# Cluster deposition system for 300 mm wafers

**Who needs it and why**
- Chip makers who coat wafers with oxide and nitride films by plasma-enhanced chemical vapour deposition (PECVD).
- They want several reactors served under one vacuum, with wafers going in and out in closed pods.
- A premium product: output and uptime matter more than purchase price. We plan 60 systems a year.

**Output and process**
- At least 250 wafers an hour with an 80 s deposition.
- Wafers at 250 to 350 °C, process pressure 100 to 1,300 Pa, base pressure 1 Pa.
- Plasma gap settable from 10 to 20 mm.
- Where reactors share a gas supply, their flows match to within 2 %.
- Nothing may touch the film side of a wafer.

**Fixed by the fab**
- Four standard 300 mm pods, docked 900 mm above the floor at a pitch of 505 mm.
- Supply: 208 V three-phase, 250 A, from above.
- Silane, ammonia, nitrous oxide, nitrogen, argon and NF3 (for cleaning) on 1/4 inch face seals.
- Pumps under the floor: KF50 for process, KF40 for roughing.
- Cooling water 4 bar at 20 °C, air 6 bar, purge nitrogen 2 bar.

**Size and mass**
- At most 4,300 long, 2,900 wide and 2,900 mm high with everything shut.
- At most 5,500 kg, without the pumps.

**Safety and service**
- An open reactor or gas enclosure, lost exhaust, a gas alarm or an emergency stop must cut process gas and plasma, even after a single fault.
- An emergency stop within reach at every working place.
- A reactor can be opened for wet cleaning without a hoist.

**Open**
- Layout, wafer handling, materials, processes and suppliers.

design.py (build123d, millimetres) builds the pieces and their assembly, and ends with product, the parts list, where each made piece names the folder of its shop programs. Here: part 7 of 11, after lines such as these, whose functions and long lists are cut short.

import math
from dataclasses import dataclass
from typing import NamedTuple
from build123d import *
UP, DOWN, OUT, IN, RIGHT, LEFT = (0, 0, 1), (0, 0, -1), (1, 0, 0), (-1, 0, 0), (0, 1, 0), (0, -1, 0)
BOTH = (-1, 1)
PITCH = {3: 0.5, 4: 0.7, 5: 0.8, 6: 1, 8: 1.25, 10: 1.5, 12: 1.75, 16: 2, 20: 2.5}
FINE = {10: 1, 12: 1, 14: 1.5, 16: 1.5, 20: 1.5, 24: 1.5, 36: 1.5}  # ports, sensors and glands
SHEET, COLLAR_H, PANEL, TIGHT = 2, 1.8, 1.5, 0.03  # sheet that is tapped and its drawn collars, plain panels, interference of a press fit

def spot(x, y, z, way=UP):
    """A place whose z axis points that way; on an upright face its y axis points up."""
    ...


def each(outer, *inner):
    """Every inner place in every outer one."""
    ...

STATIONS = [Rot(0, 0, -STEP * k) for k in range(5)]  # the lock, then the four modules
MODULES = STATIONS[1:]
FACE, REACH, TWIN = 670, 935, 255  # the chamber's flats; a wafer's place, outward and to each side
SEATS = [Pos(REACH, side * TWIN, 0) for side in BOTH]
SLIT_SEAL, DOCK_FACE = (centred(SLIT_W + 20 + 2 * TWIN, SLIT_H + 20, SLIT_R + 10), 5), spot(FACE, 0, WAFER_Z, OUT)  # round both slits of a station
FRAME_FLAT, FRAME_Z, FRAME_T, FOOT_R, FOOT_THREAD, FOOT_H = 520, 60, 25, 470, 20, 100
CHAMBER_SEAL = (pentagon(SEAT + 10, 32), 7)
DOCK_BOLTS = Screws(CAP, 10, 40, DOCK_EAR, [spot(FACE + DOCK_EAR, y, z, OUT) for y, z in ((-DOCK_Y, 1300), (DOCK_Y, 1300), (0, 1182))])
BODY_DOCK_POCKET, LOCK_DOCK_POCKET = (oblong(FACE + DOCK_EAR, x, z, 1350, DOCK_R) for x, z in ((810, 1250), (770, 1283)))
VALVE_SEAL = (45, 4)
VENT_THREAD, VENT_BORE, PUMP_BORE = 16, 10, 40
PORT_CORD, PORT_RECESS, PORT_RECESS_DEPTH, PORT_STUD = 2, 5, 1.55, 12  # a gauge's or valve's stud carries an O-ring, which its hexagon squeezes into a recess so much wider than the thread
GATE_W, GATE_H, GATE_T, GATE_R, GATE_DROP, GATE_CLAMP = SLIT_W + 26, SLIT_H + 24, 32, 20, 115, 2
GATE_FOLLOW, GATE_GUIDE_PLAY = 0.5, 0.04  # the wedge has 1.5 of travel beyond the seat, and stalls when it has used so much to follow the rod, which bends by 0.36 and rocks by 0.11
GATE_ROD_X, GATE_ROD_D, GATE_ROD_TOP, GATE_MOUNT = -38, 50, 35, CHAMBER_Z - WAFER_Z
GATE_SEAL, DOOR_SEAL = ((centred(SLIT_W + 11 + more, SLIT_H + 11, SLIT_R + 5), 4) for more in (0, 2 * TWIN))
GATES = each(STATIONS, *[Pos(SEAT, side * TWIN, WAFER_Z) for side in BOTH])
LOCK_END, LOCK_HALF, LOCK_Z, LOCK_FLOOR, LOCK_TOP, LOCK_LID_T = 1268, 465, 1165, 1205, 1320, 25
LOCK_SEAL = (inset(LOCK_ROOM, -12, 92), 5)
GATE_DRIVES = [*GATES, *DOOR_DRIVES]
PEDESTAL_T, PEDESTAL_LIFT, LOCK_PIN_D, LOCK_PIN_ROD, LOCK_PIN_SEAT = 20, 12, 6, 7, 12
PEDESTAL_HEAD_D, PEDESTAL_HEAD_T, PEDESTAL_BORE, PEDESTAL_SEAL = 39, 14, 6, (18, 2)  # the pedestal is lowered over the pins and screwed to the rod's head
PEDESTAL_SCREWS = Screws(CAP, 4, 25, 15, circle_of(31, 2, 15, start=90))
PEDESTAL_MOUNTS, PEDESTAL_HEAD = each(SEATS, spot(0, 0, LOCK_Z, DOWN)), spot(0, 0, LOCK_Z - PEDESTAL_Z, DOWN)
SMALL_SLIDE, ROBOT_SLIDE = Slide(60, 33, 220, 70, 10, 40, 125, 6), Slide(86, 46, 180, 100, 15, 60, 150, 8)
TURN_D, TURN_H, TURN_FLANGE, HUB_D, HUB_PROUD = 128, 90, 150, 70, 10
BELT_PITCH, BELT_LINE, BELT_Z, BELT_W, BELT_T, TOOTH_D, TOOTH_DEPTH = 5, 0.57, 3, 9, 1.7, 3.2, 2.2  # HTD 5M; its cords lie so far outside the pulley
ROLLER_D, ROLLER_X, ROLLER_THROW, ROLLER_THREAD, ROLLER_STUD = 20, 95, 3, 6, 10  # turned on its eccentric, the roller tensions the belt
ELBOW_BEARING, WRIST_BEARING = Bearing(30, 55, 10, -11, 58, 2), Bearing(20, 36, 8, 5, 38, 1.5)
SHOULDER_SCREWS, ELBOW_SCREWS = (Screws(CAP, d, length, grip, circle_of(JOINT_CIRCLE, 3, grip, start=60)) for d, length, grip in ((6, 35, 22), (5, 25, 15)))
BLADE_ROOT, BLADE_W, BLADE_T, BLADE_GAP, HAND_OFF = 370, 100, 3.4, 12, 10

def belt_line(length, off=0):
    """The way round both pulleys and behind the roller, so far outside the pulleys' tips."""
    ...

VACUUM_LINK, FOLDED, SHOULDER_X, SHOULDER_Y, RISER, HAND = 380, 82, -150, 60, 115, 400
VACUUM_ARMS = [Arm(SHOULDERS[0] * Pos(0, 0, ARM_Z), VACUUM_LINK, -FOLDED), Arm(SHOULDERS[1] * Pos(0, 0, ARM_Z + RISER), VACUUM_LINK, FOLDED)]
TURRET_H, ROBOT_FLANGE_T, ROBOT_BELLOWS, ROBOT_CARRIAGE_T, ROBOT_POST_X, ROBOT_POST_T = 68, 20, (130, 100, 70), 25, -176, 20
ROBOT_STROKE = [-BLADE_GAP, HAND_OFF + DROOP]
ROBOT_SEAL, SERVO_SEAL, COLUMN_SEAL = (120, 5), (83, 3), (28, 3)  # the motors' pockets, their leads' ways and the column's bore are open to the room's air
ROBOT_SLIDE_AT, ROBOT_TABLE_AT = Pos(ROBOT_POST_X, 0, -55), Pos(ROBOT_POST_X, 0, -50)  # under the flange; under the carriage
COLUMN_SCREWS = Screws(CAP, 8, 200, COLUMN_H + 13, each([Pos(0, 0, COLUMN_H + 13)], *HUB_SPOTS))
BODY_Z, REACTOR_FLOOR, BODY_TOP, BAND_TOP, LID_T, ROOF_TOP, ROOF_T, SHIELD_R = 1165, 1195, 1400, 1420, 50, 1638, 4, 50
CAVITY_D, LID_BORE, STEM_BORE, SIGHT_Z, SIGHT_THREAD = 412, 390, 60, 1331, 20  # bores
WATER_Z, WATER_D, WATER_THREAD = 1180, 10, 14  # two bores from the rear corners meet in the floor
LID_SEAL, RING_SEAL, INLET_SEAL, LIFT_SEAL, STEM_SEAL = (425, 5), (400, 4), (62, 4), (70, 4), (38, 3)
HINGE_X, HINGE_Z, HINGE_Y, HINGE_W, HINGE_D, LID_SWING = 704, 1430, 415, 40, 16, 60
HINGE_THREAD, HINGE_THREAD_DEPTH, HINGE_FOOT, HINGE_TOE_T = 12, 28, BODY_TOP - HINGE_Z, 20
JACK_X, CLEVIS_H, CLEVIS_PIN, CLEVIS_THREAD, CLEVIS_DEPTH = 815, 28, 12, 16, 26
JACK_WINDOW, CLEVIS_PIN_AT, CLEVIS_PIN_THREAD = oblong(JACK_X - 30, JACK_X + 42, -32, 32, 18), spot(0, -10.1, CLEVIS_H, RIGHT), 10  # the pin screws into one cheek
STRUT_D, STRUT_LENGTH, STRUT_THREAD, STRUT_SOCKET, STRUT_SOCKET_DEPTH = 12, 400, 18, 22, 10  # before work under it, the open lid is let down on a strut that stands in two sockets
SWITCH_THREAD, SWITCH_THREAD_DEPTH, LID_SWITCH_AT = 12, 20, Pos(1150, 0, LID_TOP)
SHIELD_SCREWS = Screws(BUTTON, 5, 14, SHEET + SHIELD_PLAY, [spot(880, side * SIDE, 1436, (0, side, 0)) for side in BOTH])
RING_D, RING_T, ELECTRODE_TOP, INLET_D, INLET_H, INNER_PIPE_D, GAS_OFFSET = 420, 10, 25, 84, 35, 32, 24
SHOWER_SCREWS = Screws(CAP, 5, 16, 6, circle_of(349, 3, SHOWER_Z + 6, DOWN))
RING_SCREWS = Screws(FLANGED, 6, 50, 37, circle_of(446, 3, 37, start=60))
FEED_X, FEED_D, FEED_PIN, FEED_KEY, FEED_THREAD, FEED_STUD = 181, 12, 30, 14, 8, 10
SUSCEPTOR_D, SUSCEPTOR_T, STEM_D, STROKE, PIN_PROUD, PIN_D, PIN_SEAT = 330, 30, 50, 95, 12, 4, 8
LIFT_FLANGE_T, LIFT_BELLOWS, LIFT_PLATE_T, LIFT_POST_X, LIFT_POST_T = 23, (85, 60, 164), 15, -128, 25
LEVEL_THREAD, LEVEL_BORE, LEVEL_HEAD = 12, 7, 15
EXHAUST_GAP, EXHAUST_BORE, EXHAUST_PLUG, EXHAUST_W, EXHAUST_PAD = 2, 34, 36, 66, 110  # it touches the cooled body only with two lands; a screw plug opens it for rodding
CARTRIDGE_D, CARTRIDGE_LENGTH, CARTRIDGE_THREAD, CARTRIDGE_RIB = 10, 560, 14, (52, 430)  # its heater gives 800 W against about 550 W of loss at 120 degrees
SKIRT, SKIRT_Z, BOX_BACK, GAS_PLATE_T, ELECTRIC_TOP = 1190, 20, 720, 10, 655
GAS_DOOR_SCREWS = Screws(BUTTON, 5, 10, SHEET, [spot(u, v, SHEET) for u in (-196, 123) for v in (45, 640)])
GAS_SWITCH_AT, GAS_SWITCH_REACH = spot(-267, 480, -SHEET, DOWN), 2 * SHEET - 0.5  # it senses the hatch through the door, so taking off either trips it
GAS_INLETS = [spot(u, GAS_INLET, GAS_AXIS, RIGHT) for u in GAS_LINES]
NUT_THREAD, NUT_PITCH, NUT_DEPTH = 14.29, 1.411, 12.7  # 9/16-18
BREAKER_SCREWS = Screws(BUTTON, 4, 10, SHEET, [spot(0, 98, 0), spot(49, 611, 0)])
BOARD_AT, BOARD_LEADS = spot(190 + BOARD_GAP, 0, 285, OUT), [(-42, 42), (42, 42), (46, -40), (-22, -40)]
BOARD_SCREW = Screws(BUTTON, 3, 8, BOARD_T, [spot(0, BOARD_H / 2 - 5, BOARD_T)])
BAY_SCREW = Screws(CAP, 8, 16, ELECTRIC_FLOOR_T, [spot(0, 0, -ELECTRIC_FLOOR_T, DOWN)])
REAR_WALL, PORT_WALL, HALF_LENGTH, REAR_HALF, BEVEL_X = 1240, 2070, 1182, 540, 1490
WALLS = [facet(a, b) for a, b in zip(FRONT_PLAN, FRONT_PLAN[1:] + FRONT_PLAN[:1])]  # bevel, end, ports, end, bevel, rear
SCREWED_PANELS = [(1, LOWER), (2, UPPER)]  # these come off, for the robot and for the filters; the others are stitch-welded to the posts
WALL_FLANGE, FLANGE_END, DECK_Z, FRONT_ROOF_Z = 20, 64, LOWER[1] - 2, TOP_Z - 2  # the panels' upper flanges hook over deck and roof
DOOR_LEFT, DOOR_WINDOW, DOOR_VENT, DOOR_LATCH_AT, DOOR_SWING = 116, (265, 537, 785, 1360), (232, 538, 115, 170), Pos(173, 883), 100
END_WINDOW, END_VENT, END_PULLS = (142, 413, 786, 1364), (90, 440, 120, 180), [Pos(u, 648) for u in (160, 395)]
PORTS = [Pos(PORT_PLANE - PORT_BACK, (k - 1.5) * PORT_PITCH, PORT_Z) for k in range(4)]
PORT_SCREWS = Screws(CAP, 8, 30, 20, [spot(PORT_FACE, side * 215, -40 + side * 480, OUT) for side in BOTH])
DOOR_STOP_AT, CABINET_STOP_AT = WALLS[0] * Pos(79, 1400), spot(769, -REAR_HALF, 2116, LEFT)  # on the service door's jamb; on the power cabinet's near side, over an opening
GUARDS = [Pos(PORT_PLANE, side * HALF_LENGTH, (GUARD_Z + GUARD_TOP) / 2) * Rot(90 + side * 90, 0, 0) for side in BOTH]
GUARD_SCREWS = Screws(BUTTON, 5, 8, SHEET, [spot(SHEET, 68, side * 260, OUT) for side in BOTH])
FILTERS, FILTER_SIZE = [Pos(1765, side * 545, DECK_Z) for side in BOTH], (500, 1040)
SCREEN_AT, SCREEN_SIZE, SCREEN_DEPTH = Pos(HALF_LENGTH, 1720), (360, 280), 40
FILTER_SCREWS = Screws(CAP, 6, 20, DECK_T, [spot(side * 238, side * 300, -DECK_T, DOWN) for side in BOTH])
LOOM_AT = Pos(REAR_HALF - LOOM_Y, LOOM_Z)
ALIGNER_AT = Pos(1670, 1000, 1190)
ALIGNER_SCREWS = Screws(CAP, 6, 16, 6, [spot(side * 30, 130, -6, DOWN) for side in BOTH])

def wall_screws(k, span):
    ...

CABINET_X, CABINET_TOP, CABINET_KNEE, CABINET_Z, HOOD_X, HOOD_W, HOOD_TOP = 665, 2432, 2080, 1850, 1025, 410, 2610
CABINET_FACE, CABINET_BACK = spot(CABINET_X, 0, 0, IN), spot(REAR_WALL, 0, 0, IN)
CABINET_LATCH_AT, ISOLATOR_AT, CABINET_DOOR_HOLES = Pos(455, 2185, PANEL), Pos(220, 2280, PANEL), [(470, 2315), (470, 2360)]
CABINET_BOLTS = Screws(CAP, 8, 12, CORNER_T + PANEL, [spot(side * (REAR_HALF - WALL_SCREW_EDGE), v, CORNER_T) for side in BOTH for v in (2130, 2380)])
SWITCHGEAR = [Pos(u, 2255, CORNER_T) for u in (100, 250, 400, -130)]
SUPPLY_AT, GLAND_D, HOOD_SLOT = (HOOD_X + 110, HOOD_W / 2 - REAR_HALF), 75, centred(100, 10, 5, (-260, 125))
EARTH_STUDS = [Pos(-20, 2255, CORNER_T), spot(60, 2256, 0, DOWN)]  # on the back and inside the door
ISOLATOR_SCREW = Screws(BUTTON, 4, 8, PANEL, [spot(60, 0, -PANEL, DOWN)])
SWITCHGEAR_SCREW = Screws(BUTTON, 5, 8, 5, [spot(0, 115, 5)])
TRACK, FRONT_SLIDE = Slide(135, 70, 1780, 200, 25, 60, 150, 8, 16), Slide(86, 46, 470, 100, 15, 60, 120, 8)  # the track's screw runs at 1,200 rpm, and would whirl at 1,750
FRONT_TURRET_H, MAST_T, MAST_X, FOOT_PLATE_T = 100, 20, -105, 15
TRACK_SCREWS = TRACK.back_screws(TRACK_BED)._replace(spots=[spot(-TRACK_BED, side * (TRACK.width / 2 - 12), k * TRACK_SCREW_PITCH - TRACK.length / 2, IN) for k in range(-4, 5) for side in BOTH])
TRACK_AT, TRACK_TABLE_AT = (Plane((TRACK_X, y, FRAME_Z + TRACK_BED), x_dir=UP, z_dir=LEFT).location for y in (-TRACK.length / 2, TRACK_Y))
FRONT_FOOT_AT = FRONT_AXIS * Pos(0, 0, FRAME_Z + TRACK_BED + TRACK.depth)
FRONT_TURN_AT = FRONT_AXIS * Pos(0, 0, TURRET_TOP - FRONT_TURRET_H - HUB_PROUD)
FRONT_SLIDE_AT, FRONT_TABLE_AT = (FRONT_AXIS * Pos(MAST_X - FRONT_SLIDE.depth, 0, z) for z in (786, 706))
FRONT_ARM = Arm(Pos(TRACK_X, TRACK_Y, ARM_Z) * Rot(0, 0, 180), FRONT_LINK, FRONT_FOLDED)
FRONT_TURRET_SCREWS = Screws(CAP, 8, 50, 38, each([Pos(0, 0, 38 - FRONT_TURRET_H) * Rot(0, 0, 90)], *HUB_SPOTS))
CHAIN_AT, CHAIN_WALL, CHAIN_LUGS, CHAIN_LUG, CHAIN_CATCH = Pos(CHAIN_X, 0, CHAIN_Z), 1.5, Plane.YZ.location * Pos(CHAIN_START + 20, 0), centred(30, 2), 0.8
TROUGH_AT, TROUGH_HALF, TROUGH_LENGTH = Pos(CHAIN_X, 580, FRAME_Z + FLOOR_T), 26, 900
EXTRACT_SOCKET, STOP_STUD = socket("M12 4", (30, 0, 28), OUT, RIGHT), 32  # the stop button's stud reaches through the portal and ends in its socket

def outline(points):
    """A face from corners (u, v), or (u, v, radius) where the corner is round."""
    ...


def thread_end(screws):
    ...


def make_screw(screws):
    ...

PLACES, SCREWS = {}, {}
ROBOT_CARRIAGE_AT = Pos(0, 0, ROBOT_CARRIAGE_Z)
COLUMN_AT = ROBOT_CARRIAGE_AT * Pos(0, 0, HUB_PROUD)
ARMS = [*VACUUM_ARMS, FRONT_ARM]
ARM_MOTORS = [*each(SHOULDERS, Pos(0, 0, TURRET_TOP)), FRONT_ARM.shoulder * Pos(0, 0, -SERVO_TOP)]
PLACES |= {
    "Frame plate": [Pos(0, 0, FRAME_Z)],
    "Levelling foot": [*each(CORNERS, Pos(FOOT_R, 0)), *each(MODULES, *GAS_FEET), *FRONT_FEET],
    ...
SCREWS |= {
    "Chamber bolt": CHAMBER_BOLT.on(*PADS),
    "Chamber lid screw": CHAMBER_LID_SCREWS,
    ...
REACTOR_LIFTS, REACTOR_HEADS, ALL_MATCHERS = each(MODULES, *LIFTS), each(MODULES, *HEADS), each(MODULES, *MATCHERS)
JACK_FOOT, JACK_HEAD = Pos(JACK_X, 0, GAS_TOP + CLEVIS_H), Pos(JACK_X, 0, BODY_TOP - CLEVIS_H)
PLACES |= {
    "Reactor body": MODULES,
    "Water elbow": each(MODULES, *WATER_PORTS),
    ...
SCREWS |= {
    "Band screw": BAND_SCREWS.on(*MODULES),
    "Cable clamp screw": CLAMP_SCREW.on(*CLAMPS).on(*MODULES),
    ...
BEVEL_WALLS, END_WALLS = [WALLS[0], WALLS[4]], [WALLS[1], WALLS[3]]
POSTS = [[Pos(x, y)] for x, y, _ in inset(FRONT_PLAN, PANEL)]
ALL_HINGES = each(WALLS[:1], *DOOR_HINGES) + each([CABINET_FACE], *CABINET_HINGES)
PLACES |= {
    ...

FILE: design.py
    "Front end roof": [Pos(0, 0, FRONT_ROOF_Z)],
    "Near rear post": POSTS[0],
    "Near bevel post": POSTS[1],
    "Near port post": POSTS[2],
    "Far port post": POSTS[3],
    "Far bevel post": POSTS[4],
    "Far rear post": POSTS[5],
    "Upper bevel panel": BEVEL_WALLS,
    "Upper end panel": END_WALLS,
    "Lower end panel": END_WALLS[:1],
    "Far end panel": END_WALLS[1:],
    "Upper port panel": [WALLS[2]],
    "Lower rear panel": [WALLS[5]],
    "Upper rear panel": [WALLS[5]],
    "Port wall": [WALLS[2]],
    "Lower bevel panel": [WALLS[4]],
    "Door jamb": WALLS[:1],
    "Stop plate": [DOOR_STOP_AT * Pos(0, 0, -PANEL), CABINET_STOP_AT * Pos(0, 0, -SHEET)],
    "Service door": WALLS[:1],
    "Door frame": WALLS[:1],
    "Wall edge guard": [WALLS[5] * LOOM_AT],
    "Fixed hinge leaf": ALL_HINGES,
    "Moving hinge leaf": ALL_HINGES,
    "Door latch": [WALLS[0] * DOOR_LATCH_AT, CABINET_FACE * CABINET_LATCH_AT],
    "Panel pull": each(END_WALLS[:1], *END_PULLS),
    "Pull plate": each(END_WALLS[:1], *END_PULLS),
    "Door window": WALLS[:1],
    "End window": END_WALLS,
    "Upper bevel window": BEVEL_WALLS,
    "Upper end window": END_WALLS,
    "Bevel intake": BEVEL_WALLS,
    "End intake": END_WALLS,
    "Name plate": WALLS[:1],
    "Guard frame": GUARDS,
    "Guard pane": GUARDS,
    "Operator panel": [WALLS[2] * SCREEN_AT],
    "Fan filter": FILTERS,
    "Load port": PORTS,
    "Dock plate": PORTS,
    "Door carriage": PORTS,
    "Port door": PORTS,
    "Pod": PORTS[:1],
    "Pod door": PORTS[:1],
    "Aligner shelf": [ALIGNER_AT],
    "Aligner": [ALIGNER_AT],
    "Aligner chuck": [ALIGNER_AT],
    "Cabinet shell": [Pos()],
    "Cabinet side": [spot(0, y, 0, LEFT) for y in (-REAR_HALF, REAR_HALF - SHEET)],
    "Cabinet back": [CABINET_BACK],
    "Cabinet door": [CABINET_FACE],
    "Isolator handle": [CABINET_FACE * ISOLATOR_AT],
    "Cable hood": [Pos(REAR_WALL, -REAR_HALF, CABINET_TOP)],
    "Gland plate": [Pos(REAR_WALL, -REAR_HALF, HOOD_TOP)],
    "Supply gland": [Pos(*SUPPLY_AT, HOOD_TOP)],
    "Feeder riser": [Pos()],
    "Earth stud": [CABINET_BACK * EARTH_STUDS[0], CABINET_FACE * EARTH_STUDS[1]],
    "Distribution block": [CABINET_BACK * SWITCHGEAR[0]],
    "Main breaker": [CABINET_BACK * SWITCHGEAR[1]],
    "Main contactor": [CABINET_BACK * SWITCHGEAR[2]],
    "Control supply": [CABINET_BACK * SWITCHGEAR[3]],
    "Track": [TRACK_AT],
    "Track table": [TRACK_TABLE_AT],
    "Cable trough": [TROUGH_AT],
    "Track chain": [CHAIN_AT],
    "Column foot": [FRONT_FOOT_AT],
    "Lift column": [FRONT_SLIDE_AT],
    "Front lift slide": [FRONT_SLIDE_AT],
    "Front lift table": [FRONT_TABLE_AT],
    "Mast": [FRONT_TABLE_AT],
    "Mast head": [FRONT_TURN_AT],
    "Front turret": ARM_MOTORS[2:],
    "Front upper arm": [FRONT_ARM.link()],
    "Front upper arm cover": [FRONT_ARM.link()],
    "Front forearm": [FRONT_ARM.forearm()],
    "Front forearm cover": [FRONT_ARM.forearm()],
    "Front belt": FRONT_ARM.bays(),
    "Front hand": [FRONT_ARM.hand()],
}
SCREWS |= {
    **{name: wall_screws(k, span).on(WALLS[k]) for name, (k, span) in zip(("Lower wall screw", "Upper wall screw"), SCREWED_PANELS)},
    "Guard screw": GUARD_SCREWS.on(*GUARDS),
    "Filter screw": FILTER_SCREWS.on(*FILTERS),
    "Port screw": PORT_SCREWS.on(*PORTS),
    "Aligner screw": ALIGNER_SCREWS.on(ALIGNER_AT),
    "Cabinet bolt": CABINET_BOLTS.on(CABINET_BACK),
    "Isolator screw": ISOLATOR_SCREW.on(CABINET_FACE * ISOLATOR_AT),
    "Switchgear screw": SWITCHGEAR_SCREW.on(*SWITCHGEAR).on(CABINET_BACK),
    "Track screw": TRACK_SCREWS.on(TRACK_AT),
    "Column foot screw": TRACK.table_screws(FOOT_PLATE_T).on(TRACK_TABLE_AT),
    "Front slide screw": FRONT_SLIDE.back_screws(MAST_T).on(FRONT_SLIDE_AT),
    "Mast screw": FRONT_SLIDE.table_screws(MAST_T).on(FRONT_TABLE_AT),
    "Front turret screw": FRONT_TURRET_SCREWS.on(*ARM_MOTORS[2:]),
}


def copies(name, piece):
    return [place * piece for place in PLACES[name]]


def screws(name):
    return copies(name, make_screw(SCREWS[name]))


PLACES |= {name: kind.spots for name, kind in SCREWS.items()}

# ---------------------------------------------------------------- pieces, bodies, joints and order of assembly
ALUMINIUM, ALUMINIUM_SHEET, STEEL, STEEL_SHEET = "aluminium 6061-T6", "aluminium 5052-H32", "mild steel S235", "steel DC01"
STAINLESS, STAINLESS_316L, ALUMINA = "stainless steel 304", "stainless steel 316L", "ceramic Al2O3"
WHITE, BLACK, PURPLE, BARE, BRIGHT, IVORY = "#f2f2f0 paint", "#1c1e1b paint", "#5c405e paint", "aluminium", "stainless steel", "#efe9d8 plastic"
ALL = (0, 1)
BODIES, JOINS, JOINTS, DRIVES, COUPLES, SPRINGS, FOLLOWERS, LOOPS, STOPS, CABLES = {"frame": []}, [], [], [], [], [], [], [], [], []


def made(material, finish, *names):
    return {name: {"folder": name.lower().replace(" ", "_"), "material": material, "finish": finish} for name in names}


def bought(what, finish, grams, *threads, material=ALUMINIUM):
    return {"bought": what, "finish": finish, "material": material, "grams": grams, "threads": [t for some in threads for t in some]}


def thread(d, start, end, male=False, pitch=None):
    return [{"male": male, "d": d, "pitch": pitch or PITCH[d], "from": list(start), "to": list(end)}]


def stud(d, end, pitch=None):
    return thread(d, (0, 0, 0), (0, 0, end), True, pitch)


def port_stud(d):
    return thread(d, (0, 0, -PORT_RECESS_DEPTH), (0, 0, -PORT_STUD), True, FINE[d])


def tapped(*sets):
    return [t for s in sets for p in s.spots for t in thread(s.d, point(p, 0, 0, -s.grip), point(p, 0, 0, -thread_end(s)))]


def seals(rubber, sizes):
    name = lambda size, cord: f"O-ring cord {cord}, vulcanised, {outline(size).outer_wire().length:.0f} long" if isinstance(size, list) else f"ORING {size}x{cord}"
    return {piece: {"bought": name(*seal), "finish": "black rubber", "material": f"rubber {rubber}"} for piece, seal in sizes.items()}


def toothed_belt(link, grams):
    teeth = round(belt_line(link, BELT_LINE).length / BELT_PITCH)
    return bought(f"toothed belt HTD {teeth * BELT_PITCH}-5M-{BELT_W}, FKM with aramid cords, for vacuum", "black rubber", grams, material="rubber FKM")


def point(place, x=0, y=0, z=0):
    return [round(v, 4) for v in (place * Pos(x, y, z)).position]


def heading(place, way):
    return [round(v, 6) + 0 for v in (place * Pos(*way)).position - place.position]


def numbers(name, share):
    """share = (k, n): the k-th of n equal shares of a piece's copies."""
    count = len(PLACES[name]) // share[1]
    return range(share[0] * count, (share[0] + 1) * count)


def named(share, *names):
    return [f"{name}-{k + 1}" for name in names for k in numbers(name, share)]


def join(how, first, second):
    """Joins each copy of the first piece to the copy of the second that it belongs to."""
    count = len(PLACES[second])
    JOINS.extend([copy, f"{second}-{k + 1}", how] for k in range(count) for copy in named((k, count), first))


def fit(share, name, way=UP, travel=None):
    """Steps that bring the copies in from a way given in the piece's own axes."""
    ways = {}
    for k in numbers(name, share):
        ways.setdefault(tuple(heading(PLACES[name][k], way)), []).append(f"{name}-{k + 1}")
    return [{"put": some, "from": list(w), "travel": travel or (SCREWS[name].length + 12 if name in SCREWS else 60)} for w, some in ways.items()]


def led_in(some, place, *moves):
    """A step of several moves, given in the place's axes from the seat outward."""
    return [{"put": some, "path": [heading(place, move) for move in moves]}]


def singly(name, way=UP, travel=None):
    return [step for k in numbers(name, ALL) for step in fit((k, len(PLACES[name])), name, way, travel)]


def stack(share, *names):
    """Pieces that go on one after the other, each along its own z axis."""
    return [step for name in names for step in fit(share, name)]


def unit(share, names, way=UP, travel=60):
    """The parts of a bought unit go in together."""
    return [{"put": [f"{name}-{k + 1}" for name in names], "from": heading(PLACES[names[0]][k], way), "travel": travel} for k in numbers(names[0], share)]


def group(name, steps, way=UP, travel=100):
    return [{"group": name, "steps": steps}, {"put": [f"@{name}"], "from": list(way), "travel": travel}]


def joint(name, kind, on, moves, place, axis, span=None, **more):
    JOINTS.append({"name": name, "type": kind, "on": on, "moves": moves, "at": point(place), "axis": heading(place, axis), **({"range": span} if span else {}), **more})


def drive(name, by, rated, peak, speed, brake=False):
    DRIVES.append({"joint": name, "by": by, "rated": rated, "peak": peak, "speed": speed, "brake": brake})


def bellows(name, k, lower, upper, length):
    """Its upper cuff is welded to the flange, its lower one to the carriage."""
    SPRINGS.append({"copy": f"{name}-{k + 1}", "from": [lower, point(PLACES[name][k])], "to": [upper, point(PLACES[name][k], z=length)]})


def cable(d, finish, place, *stations):
    """A cable or hose through stations (point, direction), or (point, direction, body) where it is fast to a moving body."""
    CABLES.append({"d": d, "finish": finish, "through": [[s[2] if len(s) > 2 else "frame", point(place, *s[0]), heading(place, s[1])] for s in stations]})


PIECES = {name: {"bought": f"{s.standard} M{s.d}x{s.length}", "finish": BRIGHT} for name, s in SCREWS.items()}
PIECES["Clamp ring screw"] |= {"material": STAINLESS, "grams": 15, "threads": stud(RING_SCREWS.d, -RING_SCREWS.length)}

# ---- platform
GATE_DRIVE = "two-stage pneumatic slit valve actuator, bore 80, keyed rod 50, lift 115, wedge clamp 3.5 with lock, 6500 N, bellows and flange seal, two reed switches"

PEDESTAL_DRIVE = "bellows-sealed guided air cylinder, bore 32, stroke 12, with water feed and return through the rod"
ROBOT_LIFT = "ball screw slide actuator 86 wide, lead 5, with 400 W 200 V servo motor, brake and encoder"
TURN_DRIVE = "hollow strain wave servo actuator size 17, 100:1, 200 V, crossed roller bearing, magnetic-fluid seal, flange seal, encoder, cable tube with M17 socket"
ARM_DRIVE = "hollow strain wave servo actuator size 14, 100:1, 24 V, crossed roller bearing, magnetic-fluid seals round the hub and a shaft of 16, encoder"
ELBOW_RINGS, WRIST_RINGS = (f"crossed roller bearing {b.bore}x{b.d}x{b.width}, preloaded, vacuum grease" for b in (ELBOW_BEARING, WRIST_BEARING))
STEADY_RINGS = "stainless ball bearing 6804, 20x32x7, shielded, vacuum grease"
PIECES |= made(STEEL, BLACK, "Frame plate", "Frame leg", "Frame rail", "Frame pad")
PIECES |= made(ALUMINIUM, BARE, "Handling chamber", "Chamber lid", "Gate plate", "Lock door", "Door bracket", "Lock body", "Lock lid", "Cooling pedestal", "Pedestal base", "Turret", "Riser",
               "Upper arm", "Forearm", "Wrist pulley", "Yoke", "Blade hanger")
PIECES |= made(ALUMINIUM_SHEET, BARE, "Upper arm cover", "Forearm cover")
PIECES |= made(STAINLESS, BRIGHT, "Robot flange", "Robot post", "Robot carriage", "Robot column", "Shoulder pulley", "Tall shoulder pulley", "Elbow post", "Elbow pulley", "Wrist post")
PIECES |= made(STAINLESS, BRIGHT, "Chamber roughing line", "Lock roughing line", "Roughing flange")
PIECES |= made(STAINLESS_316L, BRIGHT, "Robot bellows") | made(ALUMINA, IVORY, "Blade") | made("polyimide", "#8a5a22 plastic", "Lock pin")
PIECES |= seals("FKM", {"Chamber seal": CHAMBER_SEAL, "Slit seal": SLIT_SEAL, "Valve seal": VALVE_SEAL, "Gate seal": GATE_SEAL, "Lock door seal": DOOR_SEAL, "Lock seal": LOCK_SEAL, "Robot seal": ROBOT_SEAL,
                        "Pedestal seal": PEDESTAL_SEAL, "Column seal": COLUMN_SEAL, "Arm motor seal": SERVO_SEAL})
PIECES |= {
    "Levelling foot": bought("levelling foot M20, pad 70", BRIGHT, 520, thread(FOOT_THREAD, (0, 0, 18), (0, 0, FOOT_H), True), material=STAINLESS),
    "Roughing valve": bought("pneumatic angle valve DN40 with soft start and weld end, normally closed", BRIGHT, 2100, material=STAINLESS),
    "Service block": bought("regulator block for air 6 bar and nitrogen 2 bar, six push-in outlets each, stud M20", BARE, 1500, stud(FOOT_THREAD, -22)),
    "Vent valve": bought("pneumatic nitrogen vent valve with diffuser, normally closed, stud M16x1.5 with FKM seal 16x2", BRIGHT, 400, port_stud(VENT_THREAD), material=STAINLESS_316L),
    "Vacuum gauge": bought("Pirani and piezo vacuum gauge 24 V 2 W, stud M16x1.5 with FKM seal 16x2", "#3a5f9a plastic", 250, port_stud(VENT_THREAD), material=STAINLESS),
    "Gate cylinder": bought(GATE_DRIVE, BARE, 4000),
    "Gate rod": bought(GATE_DRIVE, BRIGHT, 4700, material=STAINLESS_316L),
    "Gate ram": bought(GATE_DRIVE, BRIGHT, 200, material=STAINLESS_316L),
    "Pedestal cylinder": bought(PEDESTAL_DRIVE, BARE, 850),
    "Pedestal rod": bought(PEDESTAL_DRIVE, BRIGHT, 780, tapped(PEDESTAL_SCREWS.on(PEDESTAL_HEAD)), material=STAINLESS_316L),
    "Robot lift slide": bought(ROBOT_LIFT, "blackened steel", 4200, tapped(ROBOT_SLIDE.back_screws(ROBOT_POST_T)), material="steel C45"),
    "Robot lift table": bought(ROBOT_LIFT, BRIGHT, 1100, tapped(ROBOT_SLIDE.table_screws(ROBOT_CARRIAGE_T)), material="steel C45"),
    "Turn motor": bought(TURN_DRIVE, BLACK, 2600),
    "Turn hub": bought(TURN_DRIVE, BRIGHT, 700, tapped(COLUMN_SCREWS.on(Pos(0, 0, HUB_PROUD))), material=STAINLESS),
    "Arm motor": bought(ARM_DRIVE, BRIGHT, 1000, material=STAINLESS),
    "Arm hub": bought(ARM_DRIVE, BRIGHT, 250, tapped(SHOULDER_SCREWS), material=STAINLESS),
    "Arm belt": toothed_belt(VACUUM_LINK, 40),
    "Tension roller": bought("stud-type track roller 20 on a locking eccentric, stud M6, vacuum grease", BRIGHT, 32, stud(ROLLER_THREAD, -ROLLER_STUD), material="stainless steel 440C"),
    "Elbow bearing inner ring": bought(ELBOW_RINGS, BRIGHT, 52, material="stainless steel 440C"),
    "Elbow bearing outer ring": bought(ELBOW_RINGS, BRIGHT, 68, material="stainless steel 440C"),
    "Elbow bearing circlip": bought("circlip DIN 472 55x2", BRIGHT, 9, material="stainless spring steel 301") | {"flexible": True},
    "Bearing inner ring": bought(WRIST_RINGS, BRIGHT, 17, material="stainless steel 440C"),
    "Bearing outer ring": bought(WRIST_RINGS, BRIGHT, 23, material="stainless steel 440C"),
    "Bearing circlip": bought("circlip DIN 472 36x1.5", BRIGHT, 4, material="stainless spring steel 301") | {"flexible": True},
    "Steady bearing inner ring": bought(STEADY_RINGS, BRIGHT, 8, material="stainless steel 440C"),
    "Steady bearing outer ring": bought(STEADY_RINGS, BRIGHT, 10, material="stainless steel 440C"),
    "Wafer": bought("silicon wafer 300", "#5b6078 paint", 128, material="crystal silicon") | {"prop": True},
}
join("weld", "Frame leg", "Frame plate")
join("weld", "Frame pad", "Frame leg")
JOINS += [[f"Frame rail-{k + 1}", f"Frame leg-{(k + end) % 5 + 1}", "weld"] for k in range(5) for end in (0, 1)]
JOINS.append(["Lock tray-1", "Frame rail-1", "weld"])
join("weld", "Robot post", "Robot flange")
join("weld", "Robot bellows", "Robot flange")  # laser
join("press", "Lock pin", "Lock body")
join("press", "Steady bearing inner ring", "Tall shoulder pulley")
join("press", "Steady bearing outer ring", "Riser")
join("braze", "Pedestal base", "Cooling pedestal")  # in vacuum, with foil
ROUGHING_LINES = ["Chamber roughing line", "Lock roughing line"]
JOINS += [[f"{line}-1", f"{end}-{k + 1}", "weld"] for k, line in enumerate(ROUGHING_LINES) for end in ("Roughing valve", "Roughing flange")]  # orbital
JOINS += [[f"Wafer-{k}", f"Blade-{k}", "rests"] for k in (1, 2)]

# A gate backs off its seat, then drops. The lock door's two actuators are switched together, and the door ties them together.
GATE_NAMES = [f"gate {k + 1}" for k in range(len(GATES))] + ["lock door"]
GATE_SHARES = [(k, len(GATE_DRIVES)) for k in range(len(GATES))] + [(len(GATES) // 2, len(GATE_DRIVES) // 2)]
for k, (name, share, place) in enumerate(zip(GATE_NAMES, GATE_SHARES, GATE_DRIVES)):
    first, count = (k, len(GATE_DRIVES)), len(numbers("Gate rod", share))
    BODIES[f"{name} rod"] = named(share, "Gate rod")
    BODIES[name] = named(share, "Gate ram", "Gate screw") + (named((k, 10), "Gate plate", "Gate seal") if k < 10 else named(ALL, "Lock door", "Lock door seal"))
    joint(name, "slide", "frame", f"{name} rod", place * Pos(GATE_ROD_X, 0, GATE_MOUNT - 25), UP, [-GATE_DROP, 0], after={f"{name} clamp": -GATE_CLAMP})
    joint(f"{name} clamp", "slide", f"{name} rod", name, place * Pos(GATE_ROD_X, 0, 0), OUT, [-GATE_CLAMP, GATE_FOLLOW])
    drive(name, named(first, "Gate cylinder", "Gate rod"), 1400 * count, 1830 * count, 150, True)
    drive(f"{name} clamp", named(first, "Gate rod", "Gate ram"), 6500 * count, 8000 * count, 10, True)
for k, place in enumerate(SEATS):
    BODIES[f"pedestal {k + 1}"] = named((k, 2), "Cooling pedestal", "Pedestal base", "Pedestal rod", "Pedestal seal", "Pedestal screw")
    joint(f"pedestal {k + 1}", "slide", "frame", f"pedestal {k + 1}", place * Pos(0, 0, LOCK_Z), UP, [0, PEDESTAL_LIFT])
    drive(f"pedestal {k + 1}", named((k, 2), "Pedestal cylinder", "Pedestal rod"), 400, 480, 30)

BODIES["robot carriage"] = named(ALL, "Robot carriage", "Robot lift table", "Robot table screw") + named((0, 2), "Turn motor", "Turn motor screw")
BODIES["turret"] = ["Turret-1", "Turn hub-1", "Shoulder pulley-1", *named(ALL, "Robot column", "Column seal", "Column screw", "Arm motor seal", "Tall shoulder pulley", "Steady bearing inner ring"),
                    *named((0, 3), "Arm motor", "Arm motor screw"), *named((1, 3), "Arm motor", "Arm motor screw")]
joint("robot lift", "slide", "frame", "robot carriage", ROBOT_CARRIAGE_AT * ROBOT_TABLE_AT, UP, ROBOT_STROKE)
drive("robot lift", ["Robot lift slide-1", "Robot lift table-1"], 1400, 4300, 40, True)
bellows("Robot bellows", 0, "robot carriage", "frame", ROBOT_BELLOWS[2])
joint("robot turn", "hinge", "robot carriage", "turret", COLUMN_AT, UP, [-180, 180])
drive("robot turn", ["Turn motor-1", "Turn hub-1"], 24, 64, 120)


def robot_arm(k, name, base, turret, pulley, shoulder, links, covers, belts, hand, span, gates):
    """Bodies, joints and belts of an arm; gives the steps that build it up to the wrist."""
    arm, share = ARMS[k], (k, 3)
    hub, elbow_post, elbow, wrist_post, wrist = named(share, "Arm hub", "Elbow post", "Elbow pulley", "Wrist post", "Wrist pulley")
    inner, outer, clips = (named(share, f"Elbow bearing {part}", f"Bearing {part}") for part in ("inner ring", "outer ring", "circlip"))
    rollers = named(share, "Tension roller")
    BODIES[f"{name} link"] = [links[0], covers[0], belts[0], rollers[0], hub, elbow_post, inner[0], *shoulder, *named((2 * k, 6), "Link cover screw")]
    BODIES[f"{name} forearm"] = [links[1], covers[1], belts[1], rollers[1], elbow, outer[0], clips[0], wrist_post, inner[1], *named(share, "Elbow screw"), *named((2 * k + 1, 6), "Link cover screw")]
    BODIES[f"{name} hand"] = [*hand, wrist, outer[1], clips[1], *named(share, "Wrist screw")]
    JOINS.append([pulley, turret, "press"])
    for post, link, wheel, ring_in, ring_out, clip in zip((elbow_post, wrist_post), links, (elbow, wrist), inner, outer, clips):
        JOINS.extend([[post, link, "press"], [ring_in, post, "press"], [ring_out, wheel, "press"], [clip, wheel, "snap"]])
    joint(f"{name} shoulder", "hinge", base, f"{name} link", arm.shoulder, UP, span, after=gates)
    joint(f"{name} elbow", "hinge", f"{name} link", f"{name} forearm", arm.elbow(), UP)
    joint(f"{name} wrist", "hinge", f"{name} forearm", f"{name} hand", arm.wrist(), UP)
    drive(f"{name} shoulder", named(share, "Arm motor", "Arm hub"), 11, 28, 120)
    COUPLES.append({"follows": f"{name} elbow", "drive": f"{name} shoulder", "ratio": -2, "between": [elbow, pulley], "belt": belts[0]})
    COUPLES.append({"follows": f"{name} wrist", "drive": f"{name} elbow", "ratio": -0.5, "between": [wrist, elbow_post], "belt": belts[1]})
    down = lambda *some, travel=40: {"put": list(some), "from": list(UP), "travel": travel}
    below = lambda *some: {"put": list(some), "from": list(DOWN), "travel": 30}
    wheels = [group(f"{name} wheel {n + 1}", [down(wheel), below(inner[n], outer[n]), below(clips[n])], UP, 40) for n, wheel in enumerate((elbow, wrist))]
    return [down(links[0]), down(*shoulder[-3:], travel=170), down(pulley, travel=250), *wheels[0], down(belts[0]), down(rollers[0]), down(covers[0]), *fit((2 * k, 6), "Link cover screw"),
            down(links[1]), *fit(share, "Elbow screw"), down(elbow_post, travel=100), *wheels[1], down(wrist_post, travel=50), down(belts[1]), down(rollers[1]), down(covers[1]),
            *fit((2 * k + 1, 6), "Link cover screw")]


def opened(*gates):
    return {name: value for gate in gates for name, value in ((f"{gate} clamp", -GATE_CLAMP), (gate, -GATE_DROP))}


STRETCH = VACUUM_ARMS[0].swing(REACH - HAND - SHOULDER_X)
LOWER_ARM = robot_arm(0, "lower", "turret", "Turret-1", "Shoulder pulley-1", named((0, 2), "Shoulder screw"), named((0, 2), "Upper arm", "Forearm"),
                      named((0, 2), "Upper arm cover", "Forearm cover"), named((0, 2), "Arm belt"),
                      ["Yoke-1", "Blade-1", "Blade-2", *named(ALL, "Blade screw")[:4], *named(ALL, "Wafer")], [0, STRETCH],
                      opened(*GATE_NAMES[:2]) | {"robot lift": HAND_OFF})
UPPER_ARM = robot_arm(1, "upper", "turret", "Turret-1", "Tall shoulder pulley-1", named(ALL, "Riser", "Steady bearing outer ring", "Riser screw"), named((1, 2), "Upper arm", "Forearm"),
                      named((1, 2), "Upper arm cover", "Forearm cover"), named((1, 2), "Arm belt"),
                      ["Yoke-2", "Blade-3", "Blade-4", *named(ALL, "Blade hanger", "Hanger screw")], [-STRETCH, 0],
                      opened(*GATE_NAMES[:2]))


def feet(first, count):
    return [{"put": [f"Levelling foot-{first + k + 1}" for k in range(count)], "from": list(DOWN), "travel": FOOT_H}]


def services(k):
    line = fit(ALL, ROUGHING_LINES[k]) + fit((k, 2), "Roughing flange") + fit((k, 2), "Roughing valve", LEFT)
    return stack((k, 4), "Valve seal") + group(f"roughing line {k + 1}", line, DOWN) + stack((k, 4), "Valve screw") + stack((k, 2), "Vent valve", "Vacuum gauge")


def gate(k):
    drives, share = GATE_SHARES[k], (k, len(GATES))
    return (unit(drives, ["Gate cylinder", "Gate rod", "Gate ram"], DOWN, 310) + fit(drives, "Gate cylinder screw")
            + group(f"{GATE_NAMES[k]} plate", stack(share, "Gate plate", "Gate seal"), UP, 160) + fit(drives, "Gate screw"))


def docking(k, pocket):
    """The side bolts go in through their pockets, the middle one up through its well."""
    *sides, middle = named((k, 5), "Docking bolt")
    back = pocket[1][0] - pocket[0][0] - 20
    return ([step for side, bolt in zip(BOTH, sides) for step in led_in([bolt], STATIONS[k], (back, 0, 0), (0, side * 82, 0), (600, 0, 0))]
            + led_in([middle], STATIONS[k], (DOCK_BOLTS.length + 5, 0, 0), (0, 0, -90), (-18, 0, 0), (0, 400, 0), (700, 500, -50)))


FRAME_STEPS = stack(ALL, "Frame plate", "Frame leg") + fit(ALL, "Frame rail", OUT) + fit(ALL, "Lock tray", OUT) + stack(ALL, "Frame pad") + feet(0, 5) + fit(ALL, "Service block")
ROBOT_DRIVE_STEPS = (fit(ALL, "Robot flange") + fit(ALL, "Robot post", DOWN) + fit(ALL, "Robot bellows", DOWN, 300) + fit(ALL, "Robot carriage", DOWN, 300)
                     + unit(ALL, ["Robot lift slide", "Robot lift table"], RIGHT, 150) + stack(ALL, "Robot slide screw", "Robot table screw")
                     + unit((0, 2), ["Turn motor", "Turn hub"], DOWN, 150) + fit((0, 2), "Turn motor screw") + fit(ALL, "Robot seal"))
CHAMBER_STEPS = (fit(ALL, "Handling chamber") + services(0) + [step for k in range(10) for step in gate(k)]
                 + group("robot drive", ROBOT_DRIVE_STEPS, DOWN) + fit(ALL, "Robot flange screw"))
LOCK_STEPS = (stack(ALL, "Lock body", "Lock pin") + services(1) + fit((1, 2), "Valve seal") + unit(ALL, ["Pedestal cylinder", "Pedestal rod"], UP, 80) + fit((1, 2), "Valve screw")
              + fit(ALL, "Pedestal seal", UP, 120) + [step for k in range(2) for step in group(f"pedestal {k + 1}", stack((k, 2), "Pedestal base", "Cooling pedestal"), UP, 120)]
              + stack(ALL, "Pedestal screw", "Lock seal", "Lock lid", "Lock lid screw") + fit(ALL, "Door bracket", DOWN) + fit(ALL, "Door bracket screw", UP, 220)
              + fit((0, 5), "Valve terminal", DOWN) + fit((0, 5), "Terminal screw", UP, 500))
PLATFORM_STEPS = (FRAME_STEPS + group("handling chamber", CHAMBER_STEPS, UP, 500) + singly("Chamber bolt", UP, 280)
                  + fit((0, 5), "Slit seal") + group("load lock", LOCK_STEPS, OUT) + docking(0, LOCK_DOCK_POCKET))
ROBOT_STEPS = (group("robot column", fit(ALL, "Robot column") + fit(ALL, "Column seal"), UP, 520) + stack(ALL, "Turret", "Column screw", "Arm motor seal")
               + unit((0, 3), ["Arm motor", "Arm hub"]) + unit((1, 3), ["Arm motor", "Arm hub"]) + fit((0, 3), "Arm motor screw") + fit((1, 3), "Arm motor screw")
               + LOWER_ARM + fit((0, 2), "Yoke") + fit((0, 3), "Wrist screw") + [step for k in range(2) for step in fit((k, 5), "Blade") + fit((k, 3), "Blade screw")] + fit(ALL, "Wafer")
               + group("riser", fit(ALL, "Riser") + unit(ALL, ["Steady bearing inner ring", "Steady bearing outer ring"])) + UPPER_ARM
               + [{"group": "upper hand", "steps": fit((1, 2), "Yoke") + fit(ALL, "Blade hanger", DOWN) + fit((2, 5), "Blade", DOWN) + fit((3, 5), "Blade", DOWN) + fit(ALL, "Hanger screw")}]
               + led_in(["@upper hand"], Pos(), (0, 0, 20), (40, 0, 0), (0, 0, 150))
               + fit((1, 3), "Wrist screw") + stack(ALL, "Chamber seal", "Chamber lid", "Chamber lid screw"))

# ---- modules
SUSCEPTOR_LIFT = "ball screw slide actuator 60 wide, lead 2, with 100 W 200 V servo motor, brake and encoder"
LID_JACK = "electric linear actuator 24 V 120 W, 6000 N, stroke 150, self-locking worm, limit switches"
MATCHER = "automatic RF matching network 13.56 MHz 2 kW, with fan 24 V 6 W"
THROTTLE = "heated butterfly throttle valve DN63 with geared stepper actuator 24 V and flange seals"
STOP_BUTTON = "emergency stop button 40, two break contacts, in yellow housing"
SAFETY_SWITCH = "inductive safety switch M12x1, 24 V 200 mA"
PIECES |= made(ALUMINIUM, BARE, "Reactor body", "Reactor lid", "Electrode", "Gas manifold", "Gallery plug", "Exhaust manifold", "Lid handle", "Water manifold")
PIECES |= made("aluminium A356", BARE, "Susceptor") | made(ALUMINIUM, BARE, "Shower plate") | made(ALUMINIUM_SHEET, BARE, "Pin weight")
PIECES |= made("bronze CuAl10", "bronze", "Hinge block") | made("FR4", "#1f6b3a plastic", "Interlock board")
PIECES |= made(ALUMINIUM_SHEET, WHITE, "Right band", "Left band", "Gas line duct") | made(ALUMINIUM_SHEET, PURPLE, "Shield front", "Shield back", "Shield roof")
PIECES |= made("acetal (POM)", "#f2f2f0 plastic", "Cable clamp") | made("PEEK", "#b9a88a plastic", "Clamp ring") | made("copper", "copper", "Feed rod")
PIECES |= made(ALUMINA, IVORY, "Lift pin", "Insulating ring", "Spreading plate", "Inlet insulator") | made(STAINLESS_316L, BRIGHT, "Lift bellows", "Gas header")
PIECES |= made(STAINLESS, BRIGHT, "Lift flange", "Lift carriage", "Shield screen", "Foreline", "Foreline flange", "Box handle", "Lid strut")
PIECES |= made(STEEL_SHEET, WHITE, "Front panel", "Front cover", "Gas box shell", "Gas box front", "Gas box door", "Gas box hatch",
               "Electric box skirt", "Electric box back", "Electric box top", "Electric box cover", "Lock box skirt", "Lock box cover")
PIECES |= made(STEEL, WHITE, "Gas box floor", "Gas box roof", "Electric box floor") | made(STEEL, "#3b403e paint", "Module portal", "Rear post") | made(STEEL_SHEET, BLACK, "Side guard")
PIECES["Feed rod"]["threads"] = stud(FEED_THREAD, -FEED_STUD)
PIECES["Lid strut"]["threads"] = stud(STRUT_D, STRUT_THREAD)
PIECES["Gas box front"]["threads"] = thread(SWITCH_THREAD, point(GAS_SWITCH_AT), point(GAS_SWITCH_AT, z=-SHEET), pitch=1) + tapped(GAS_DOOR_SCREWS)
PIECES["Electrode"]["threads"] = thread(FEED_THREAD, (FEED_X, 0, ELECTRODE_TOP), (FEED_X, 0, ELECTRODE_TOP - FEED_STUD - 2)) + tapped(SHOWER_SCREWS)
PIECES |= seals("FFKM", {"Lid seal": LID_SEAL, "Ring seal": RING_SEAL, "Inlet seal": INLET_SEAL, "Lift seal": LIFT_SEAL, "Stem seal": STEM_SEAL, "Exhaust seal": VALVE_SEAL})
PIECES |= {
    "Sight port": bought("sapphire sight glass M20x1.5 with seal", "brass", 60, stud(SIGHT_THREAD, -13, 1.5), material=STAINLESS_316L),
    "Lift slide": bought(SUSCEPTOR_LIFT, "blackened steel", 2100, tapped(SMALL_SLIDE.back_screws(LIFT_POST_T)), material="steel C45"),
    "Lift table": bought(SUSCEPTOR_LIFT, BRIGHT, 400, tapped(SMALL_SLIDE.table_screws(LIFT_PLATE_T)), material="steel C45"),
    "Levelling sleeve": bought("hollow levelling screw M12x1 x 40 with lock nut, bore 7", BRIGHT, 30, stud(LEVEL_THREAD, -LIFT_POST_T, FINE[LEVEL_THREAD]), material=STAINLESS),
    "Hinge pin": bought("shoulder screw ISO 7379 16x40 M12", BRIGHT, 115, stud(HINGE_THREAD, -18), material=STAINLESS),
    "Clevis": bought("clevis with stud M16, pin hole 12, one cheek tapped M10", "zinc steel", 200, stud(CLEVIS_THREAD, -18),
                     thread(CLEVIS_PIN_THREAD, point(CLEVIS_PIN_AT), point(CLEVIS_PIN_AT, z=-9.9)), material="steel C45"),
    "Clevis pin": bought("shoulder screw ISO 7379 12x30 M10, with locking patch", BRIGHT, 52, stud(CLEVIS_PIN_THREAD, -16), material=STAINLESS),
    "Lid jack": bought(LID_JACK, BLACK, 4200),
    "Lid jack rod": bought(LID_JACK, BRIGHT, 1200, material=STAINLESS),
    "Plasma source": bought("remote plasma source 400 kHz 208 V 3 kW, water cooled, with outlet valve, and seals round inlet and outlet in its base", BARE, 13000),
    "Gas valve": bought("twin air-operated diaphragm valve for process and cleaning gas, normally closed, with weld end inlets and two down ports with FFKM seals 12x2 and 8x2", BRIGHT, 900, material=STAINLESS_316L),
    "Heater": bought("sheathed heating element, square section 6 x 6 x 2000, 208 V 3 kW, with thermostat thermocouple and thermal cut-out", BRIGHT, 360, material=STAINLESS_316L),
    "Water elbow": bought("swivel push-in elbow M14x1.5 for hose 12, with seal", BRIGHT, 55, stud(WATER_THREAD, -10, 1.5), material=STAINLESS_316L),
    "Lid switch": bought(SAFETY_SWITCH, BRIGHT, 40, stud(SWITCH_THREAD, 1 - LID_T, 1), material=STAINLESS),
    "Gas door switch": bought(SAFETY_SWITCH + ", flush", BRIGHT, 40, thread(SWITCH_THREAD, (0, 0, 40), (0, 0, -GAS_SWITCH_REACH), True, 1), material=STAINLESS),
    "Extract switch": bought("differential pressure switch 24 V, opens under 50 Pa, port M12x1", "#77787a plastic", 120, stud(SWITCH_THREAD, -GAS_PLATE_T, 1), material="PA6-GF30 V0"),
    "Box grommet": bought("grommet for hole 110, sheet 2", "black rubber", 22, material="rubber EPDM"),
    "Matcher": bought(MATCHER, BLACK, 10850),
    "Shield screw": bought("low-head shoulder screw M5x10, shoulder 6.5x4", BRIGHT, 5, thread(SHIELD_SCREWS.d, (0, 0, -SHIELD_SCREWS.grip), (0, 0, -SHIELD_SCREWS.length), True), material=STAINLESS),
    "Finger strip": bought("right-angle RF contact finger strip 12 x 10, tinned, with conductive tape, 2720 long", BRIGHT, 70, material="beryllium copper") | {"flexible": True},
    "RF spiral": bought("RF contact spiral 3 of stainless spring strip 0.08, 2430 long", BRIGHT, 14, material="stainless spring steel 301") | {"flexible": True},
    "Matcher clamp": bought("knurled clamping screw M6 with collar", BRIGHT, 130, thread(6, (0, 0, 6), (0, 0, -7), True), material=STAINLESS),
    "Exhaust plug": bought("screw plug M36x1.5 with captive FFKM seal, ISO 9974 form E", BRIGHT, 130, stud(EXHAUST_PLUG, -PORT_STUD, FINE[EXHAUST_PLUG]), material=STAINLESS_316L),
    "Exhaust heater": bought("screw-in cartridge heater 10 x 560, M14x1.5, 208 V 800 W, with thermostat thermocouple and thermal cut-out", BRIGHT, 240,
                             stud(CARTRIDGE_THREAD, -10, FINE[CARTRIDGE_THREAD]), material=STAINLESS),
    "Throttle valve": bought(THROTTLE, "#aeb2a4 paint", 3200),
    "Throttle disc": bought(THROTTLE, BRIGHT, 80, material=STAINLESS_316L),
    "Isolation valve": bought("pneumatic angle valve DN63, normally closed, with open switch, heating jacket 208 V 150 W, thermostat and thermal fuse", "#cdc8a8 paint", 4800, material=STAINLESS),
    "Process gauge": bought("heated capacitance gauge 1333 Pa, 24 V 15 W, with thermostat and thermal fuse, stud M20x1.5 with FFKM seal 20x2", "#d6d6d8 paint", 1500,
                            port_stud(SIGHT_THREAD), material=STAINLESS_316L),
    "Pressure switch": bought("vacuum and atmosphere switch 24 V 1 A, one contact shut under 5 kPa, one within 1 kPa of the room's air, stud M16x1.5 with FFKM seal 16x2", BRIGHT, 260,
                              port_stud(VENT_THREAD), material=STAINLESS_316L),
    "Valve terminal": bought("pneumatic valve terminal, 16 solenoid pilots 24 V 1 W in three separately fed zones, 8 switch inputs", "#e4e5e0 paint", 1800),
    "Stop button box": bought(STOP_BUTTON, "#f0c020 plastic", 100, stud(SWITCH_THREAD, -STOP_STUD, 1), material="PC V0"),
    "Stop button": bought(STOP_BUTTON, "#c8281a plastic", 25, material="PC V0"),
    "Gas stick": bought("gas stick of six lines, each with hand valve, regulator, filter, two air valves on one pilot port and mass flow controller 24 V 5 W", BRIGHT, 24000,
                        *[thread(NUT_THREAD, point(inlet, z=-NUT_DEPTH), point(inlet), pitch=NUT_PITCH) for inlet in GAS_INLETS], material=STAINLESS_316L),
    "Castor": bought("swivel castor 50 with brake, stud M10", "zinc steel", 280, stud(10, 12), material=STEEL),
    "Breaker strip": bought("power distribution strip 208 V 63 A with meter, two switches and 15 breakers", "#17181c plastic", 3600, tapped(BREAKER_SCREWS), material="PC V0"),
    "Push button": bought("snap-in push button 24 V, hole 20", "#17181c plastic", 15, material="PC V0"),
    "Key switch": bought("snap-in key switch 24 V, hole 20", "#77787a plastic", 20, material="PC V0"),
    "RF generator": bought("RF generator 13.56 MHz 2 kW, 208 V, water cooled, with flow switch", BARE, 19000, tapped(BAY_SCREW)),
    "Robot controller": bought("four-axis servo controller 208 V 1.5 kW with safe torque off", BARE, 11000, tapped(BAY_SCREW)),
    "Module controller": bought("control rack 208 V with card guides: two servo drives, three heater thyristors, fibre-optic thermometer with limit relay, contactor, 24 V 480 W supply", "#b9bcc0 paint", 16000,
                                tapped(BAY_SCREW, BOARD_SCREW.on(BOARD_AT))),
}
for pair in (("Lift bellows", "Lift flange"), ("Gas line duct", "Left band"), ("Shield front", "Shield roof"), ("Shield back", "Shield roof"),
             ("Foreline flange", "Foreline"), ("Foreline", "Isolation valve"), ("Front cover", "Front panel"), ("Gas box shell", "Gas box floor"), ("Gas box front", "Gas box shell"),
             ("Gas box roof", "Gas box shell"), ("Module portal", "Gas box roof"), ("Rear post", "Gas box roof"),
             ("Electric box back", "Electric box floor"), ("Electric box top", "Electric box back"), ("Gallery plug", "Gas manifold"), ("Box earth stud", "Electric box back")):
    join("weld", *pair)
BOX_SKIRTS, BOX_COVERS = named(ALL, "Lock box skirt", "Electric box skirt"), named(ALL, "Lock box cover", "Electric box cover")
JOINS += [[skirt, f"Electric box {plate}-{k + 1}", "weld"] for k, skirt in enumerate(BOX_SKIRTS) for plate in ("floor", "top")]
JOINS += [[f"Box handle-{k}", f"Electric box top-{k + 1}", "weld"] for k in range(1, 5)]
join("glue", "Finger strip", "Reactor lid")  # its own conductive tape
join("weld", "Gas stick", "Gas header")  # orbital
join("overmould", "Susceptor", "Heater")
join("snap", "Box grommet", "Electric box back")
join("snap", "Sleeve entry", "Electric box top")
join("snap", "Push button", "Electric box skirt")
JOINS += [[f"Pin weight-{k + 1}", pin, "snap"] for k in range(8) for pin in named((k, 8), "Lift pin")]
JOINS += [[f"Key switch-{k + 1}", cover, "snap"] for k, cover in enumerate(BOX_COVERS)]

for k, place in enumerate(REACTOR_LIFTS):
    share, name = (k, 8), f"susceptor {k + 1}"
    BODIES[name] = named(share, "Susceptor", "Heater", "Lift carriage", "Lift table", "Lift table screw", "Stem screw", "Stem seal")
    joint(name, "slide", "frame", name, PLACES["Lift table"][k], UP, [0, STROKE])
    drive(name, named(share, "Lift slide", "Lift table"), 900, 2700, 50, True)
    bellows("Lift bellows", k, name, "frame", LIFT_BELLOWS[2])

# The lift pins stand on the reactor's floor until the rising susceptor takes them by their heads.
for k, place in enumerate(PLACES["Lift pin"][::3]):
    name = f"pins {k + 1}"
    BODIES[name] = named((k, 8), "Lift pin", "Pin weight")
    joint(name, "slide", f"susceptor {k + 1}", name, place * Pos(0, 0, 20), UP, [-PIN_PROUD, 0])
    FOLLOWERS.append({"joint": name, "between": [BODIES[name][0], f"Reactor body-{k // 2 + 1}"], "toward": -1})

for k, module in enumerate(MODULES):
    share, n = (k, 4), k + 1
    BODIES[f"lid {n}"] = named(share, "Reactor lid", "Hinge pin", "Insulating ring", "Ring seal", "Electrode", "Shower plate", "Shower screw", "Spreading plate", "Clamp ring", "Clamp ring screw",
                               "Inlet insulator", "Inlet seal", "Gas manifold", "Manifold screw", "Plasma source", "Source screw", "Feed rod", "Shield front",
                               "Shield back", "Shield roof", "Shield screen", "Screen screw", "Shield screw", "Finger strip", "Lid handle", "Handle screw", "Gas valve", "Gas valve screw",
                               "Lid switch", "Matcher", "Matcher clamp", "Gallery plug") + named((2 * k + 1, 8), "Clevis", "Clevis pin")
    BODIES[f"jack {n}"], BODIES[f"jack rod {n}"], BODIES[f"throttle {n}"] = named(share, "Lid jack"), named(share, "Lid jack rod"), named(share, "Throttle disc")
    joint(f"lid {n}", "hinge", "frame", f"lid {n}", module * Pos(HINGE_X, 0, HINGE_Z), LEFT, [0, LID_SWING])
    joint(f"jack {n}", "hinge", "frame", f"jack {n}", module * JACK_FOOT, LEFT)
    joint(f"jack rod {n}", "slide", f"jack {n}", f"jack rod {n}", module * JACK_FOOT * Pos(0, 0, 300), UP, [0, 150])
    LOOPS.append({"between": [f"jack rod {n}", f"lid {n}"], "at": point(module * JACK_HEAD), "axis": heading(module, LEFT)})
    drive(f"lid {n}", named(share, "Lid jack", "Lid jack rod"), 620, 740, 4, True)  # 6000 N on an arm of 104 or more
    joint(f"throttle {n}", "hinge", "frame", f"throttle {n}", PLACES["Throttle disc"][k], RIGHT, [0, 90])
    drive(f"throttle {n}", named(share, "Throttle valve", "Throttle disc"), 2, 3, 300)

def lift_steps(k):
    share = (k, 8)
    return group(f"lift {k + 1}", fit(share, "Lift flange") + fit(share, "Lift bellows", DOWN) + fit(share, "Stem seal", DOWN) + fit(share, "Lift carriage", DOWN)
                 + unit(share, ["Lift slide", "Lift table"], RIGHT, 100) + stack(share, "Lift slide screw", "Levelling sleeve", "Sleeve screw", "Lift table screw", "Lift seal"), DOWN) + (
        fit(share, "Lift flange screw") + group(f"susceptor {k + 1}", stack(share, "Heater", "Susceptor", "Lift pin") + fit(share, "Pin weight", DOWN, 290), UP, 490)
        + fit(share, "Stem screw"))


def showerhead_steps(k):
    share = (k, 8)
    electrode = fit(share, "Electrode") + fit(share, "Spreading plate", DOWN) + fit(share, "Shower plate", DOWN) + fit(share, "Shower screw") + fit((2 * k + 1, 16), "Ring seal", UP, 150)
    return (fit((2 * k, 16), "Ring seal") + fit(share, "Insulating ring", UP, 150) + group(f"showerhead {k + 1}", electrode, UP, 150) + stack(share, "Clamp ring", "Clamp ring screw", "Feed rod")
            + fit((2 * k, 16), "Inlet seal") + fit(share, "Inlet insulator", UP, 200) + fit((2 * k + 1, 16), "Inlet seal", DOWN))
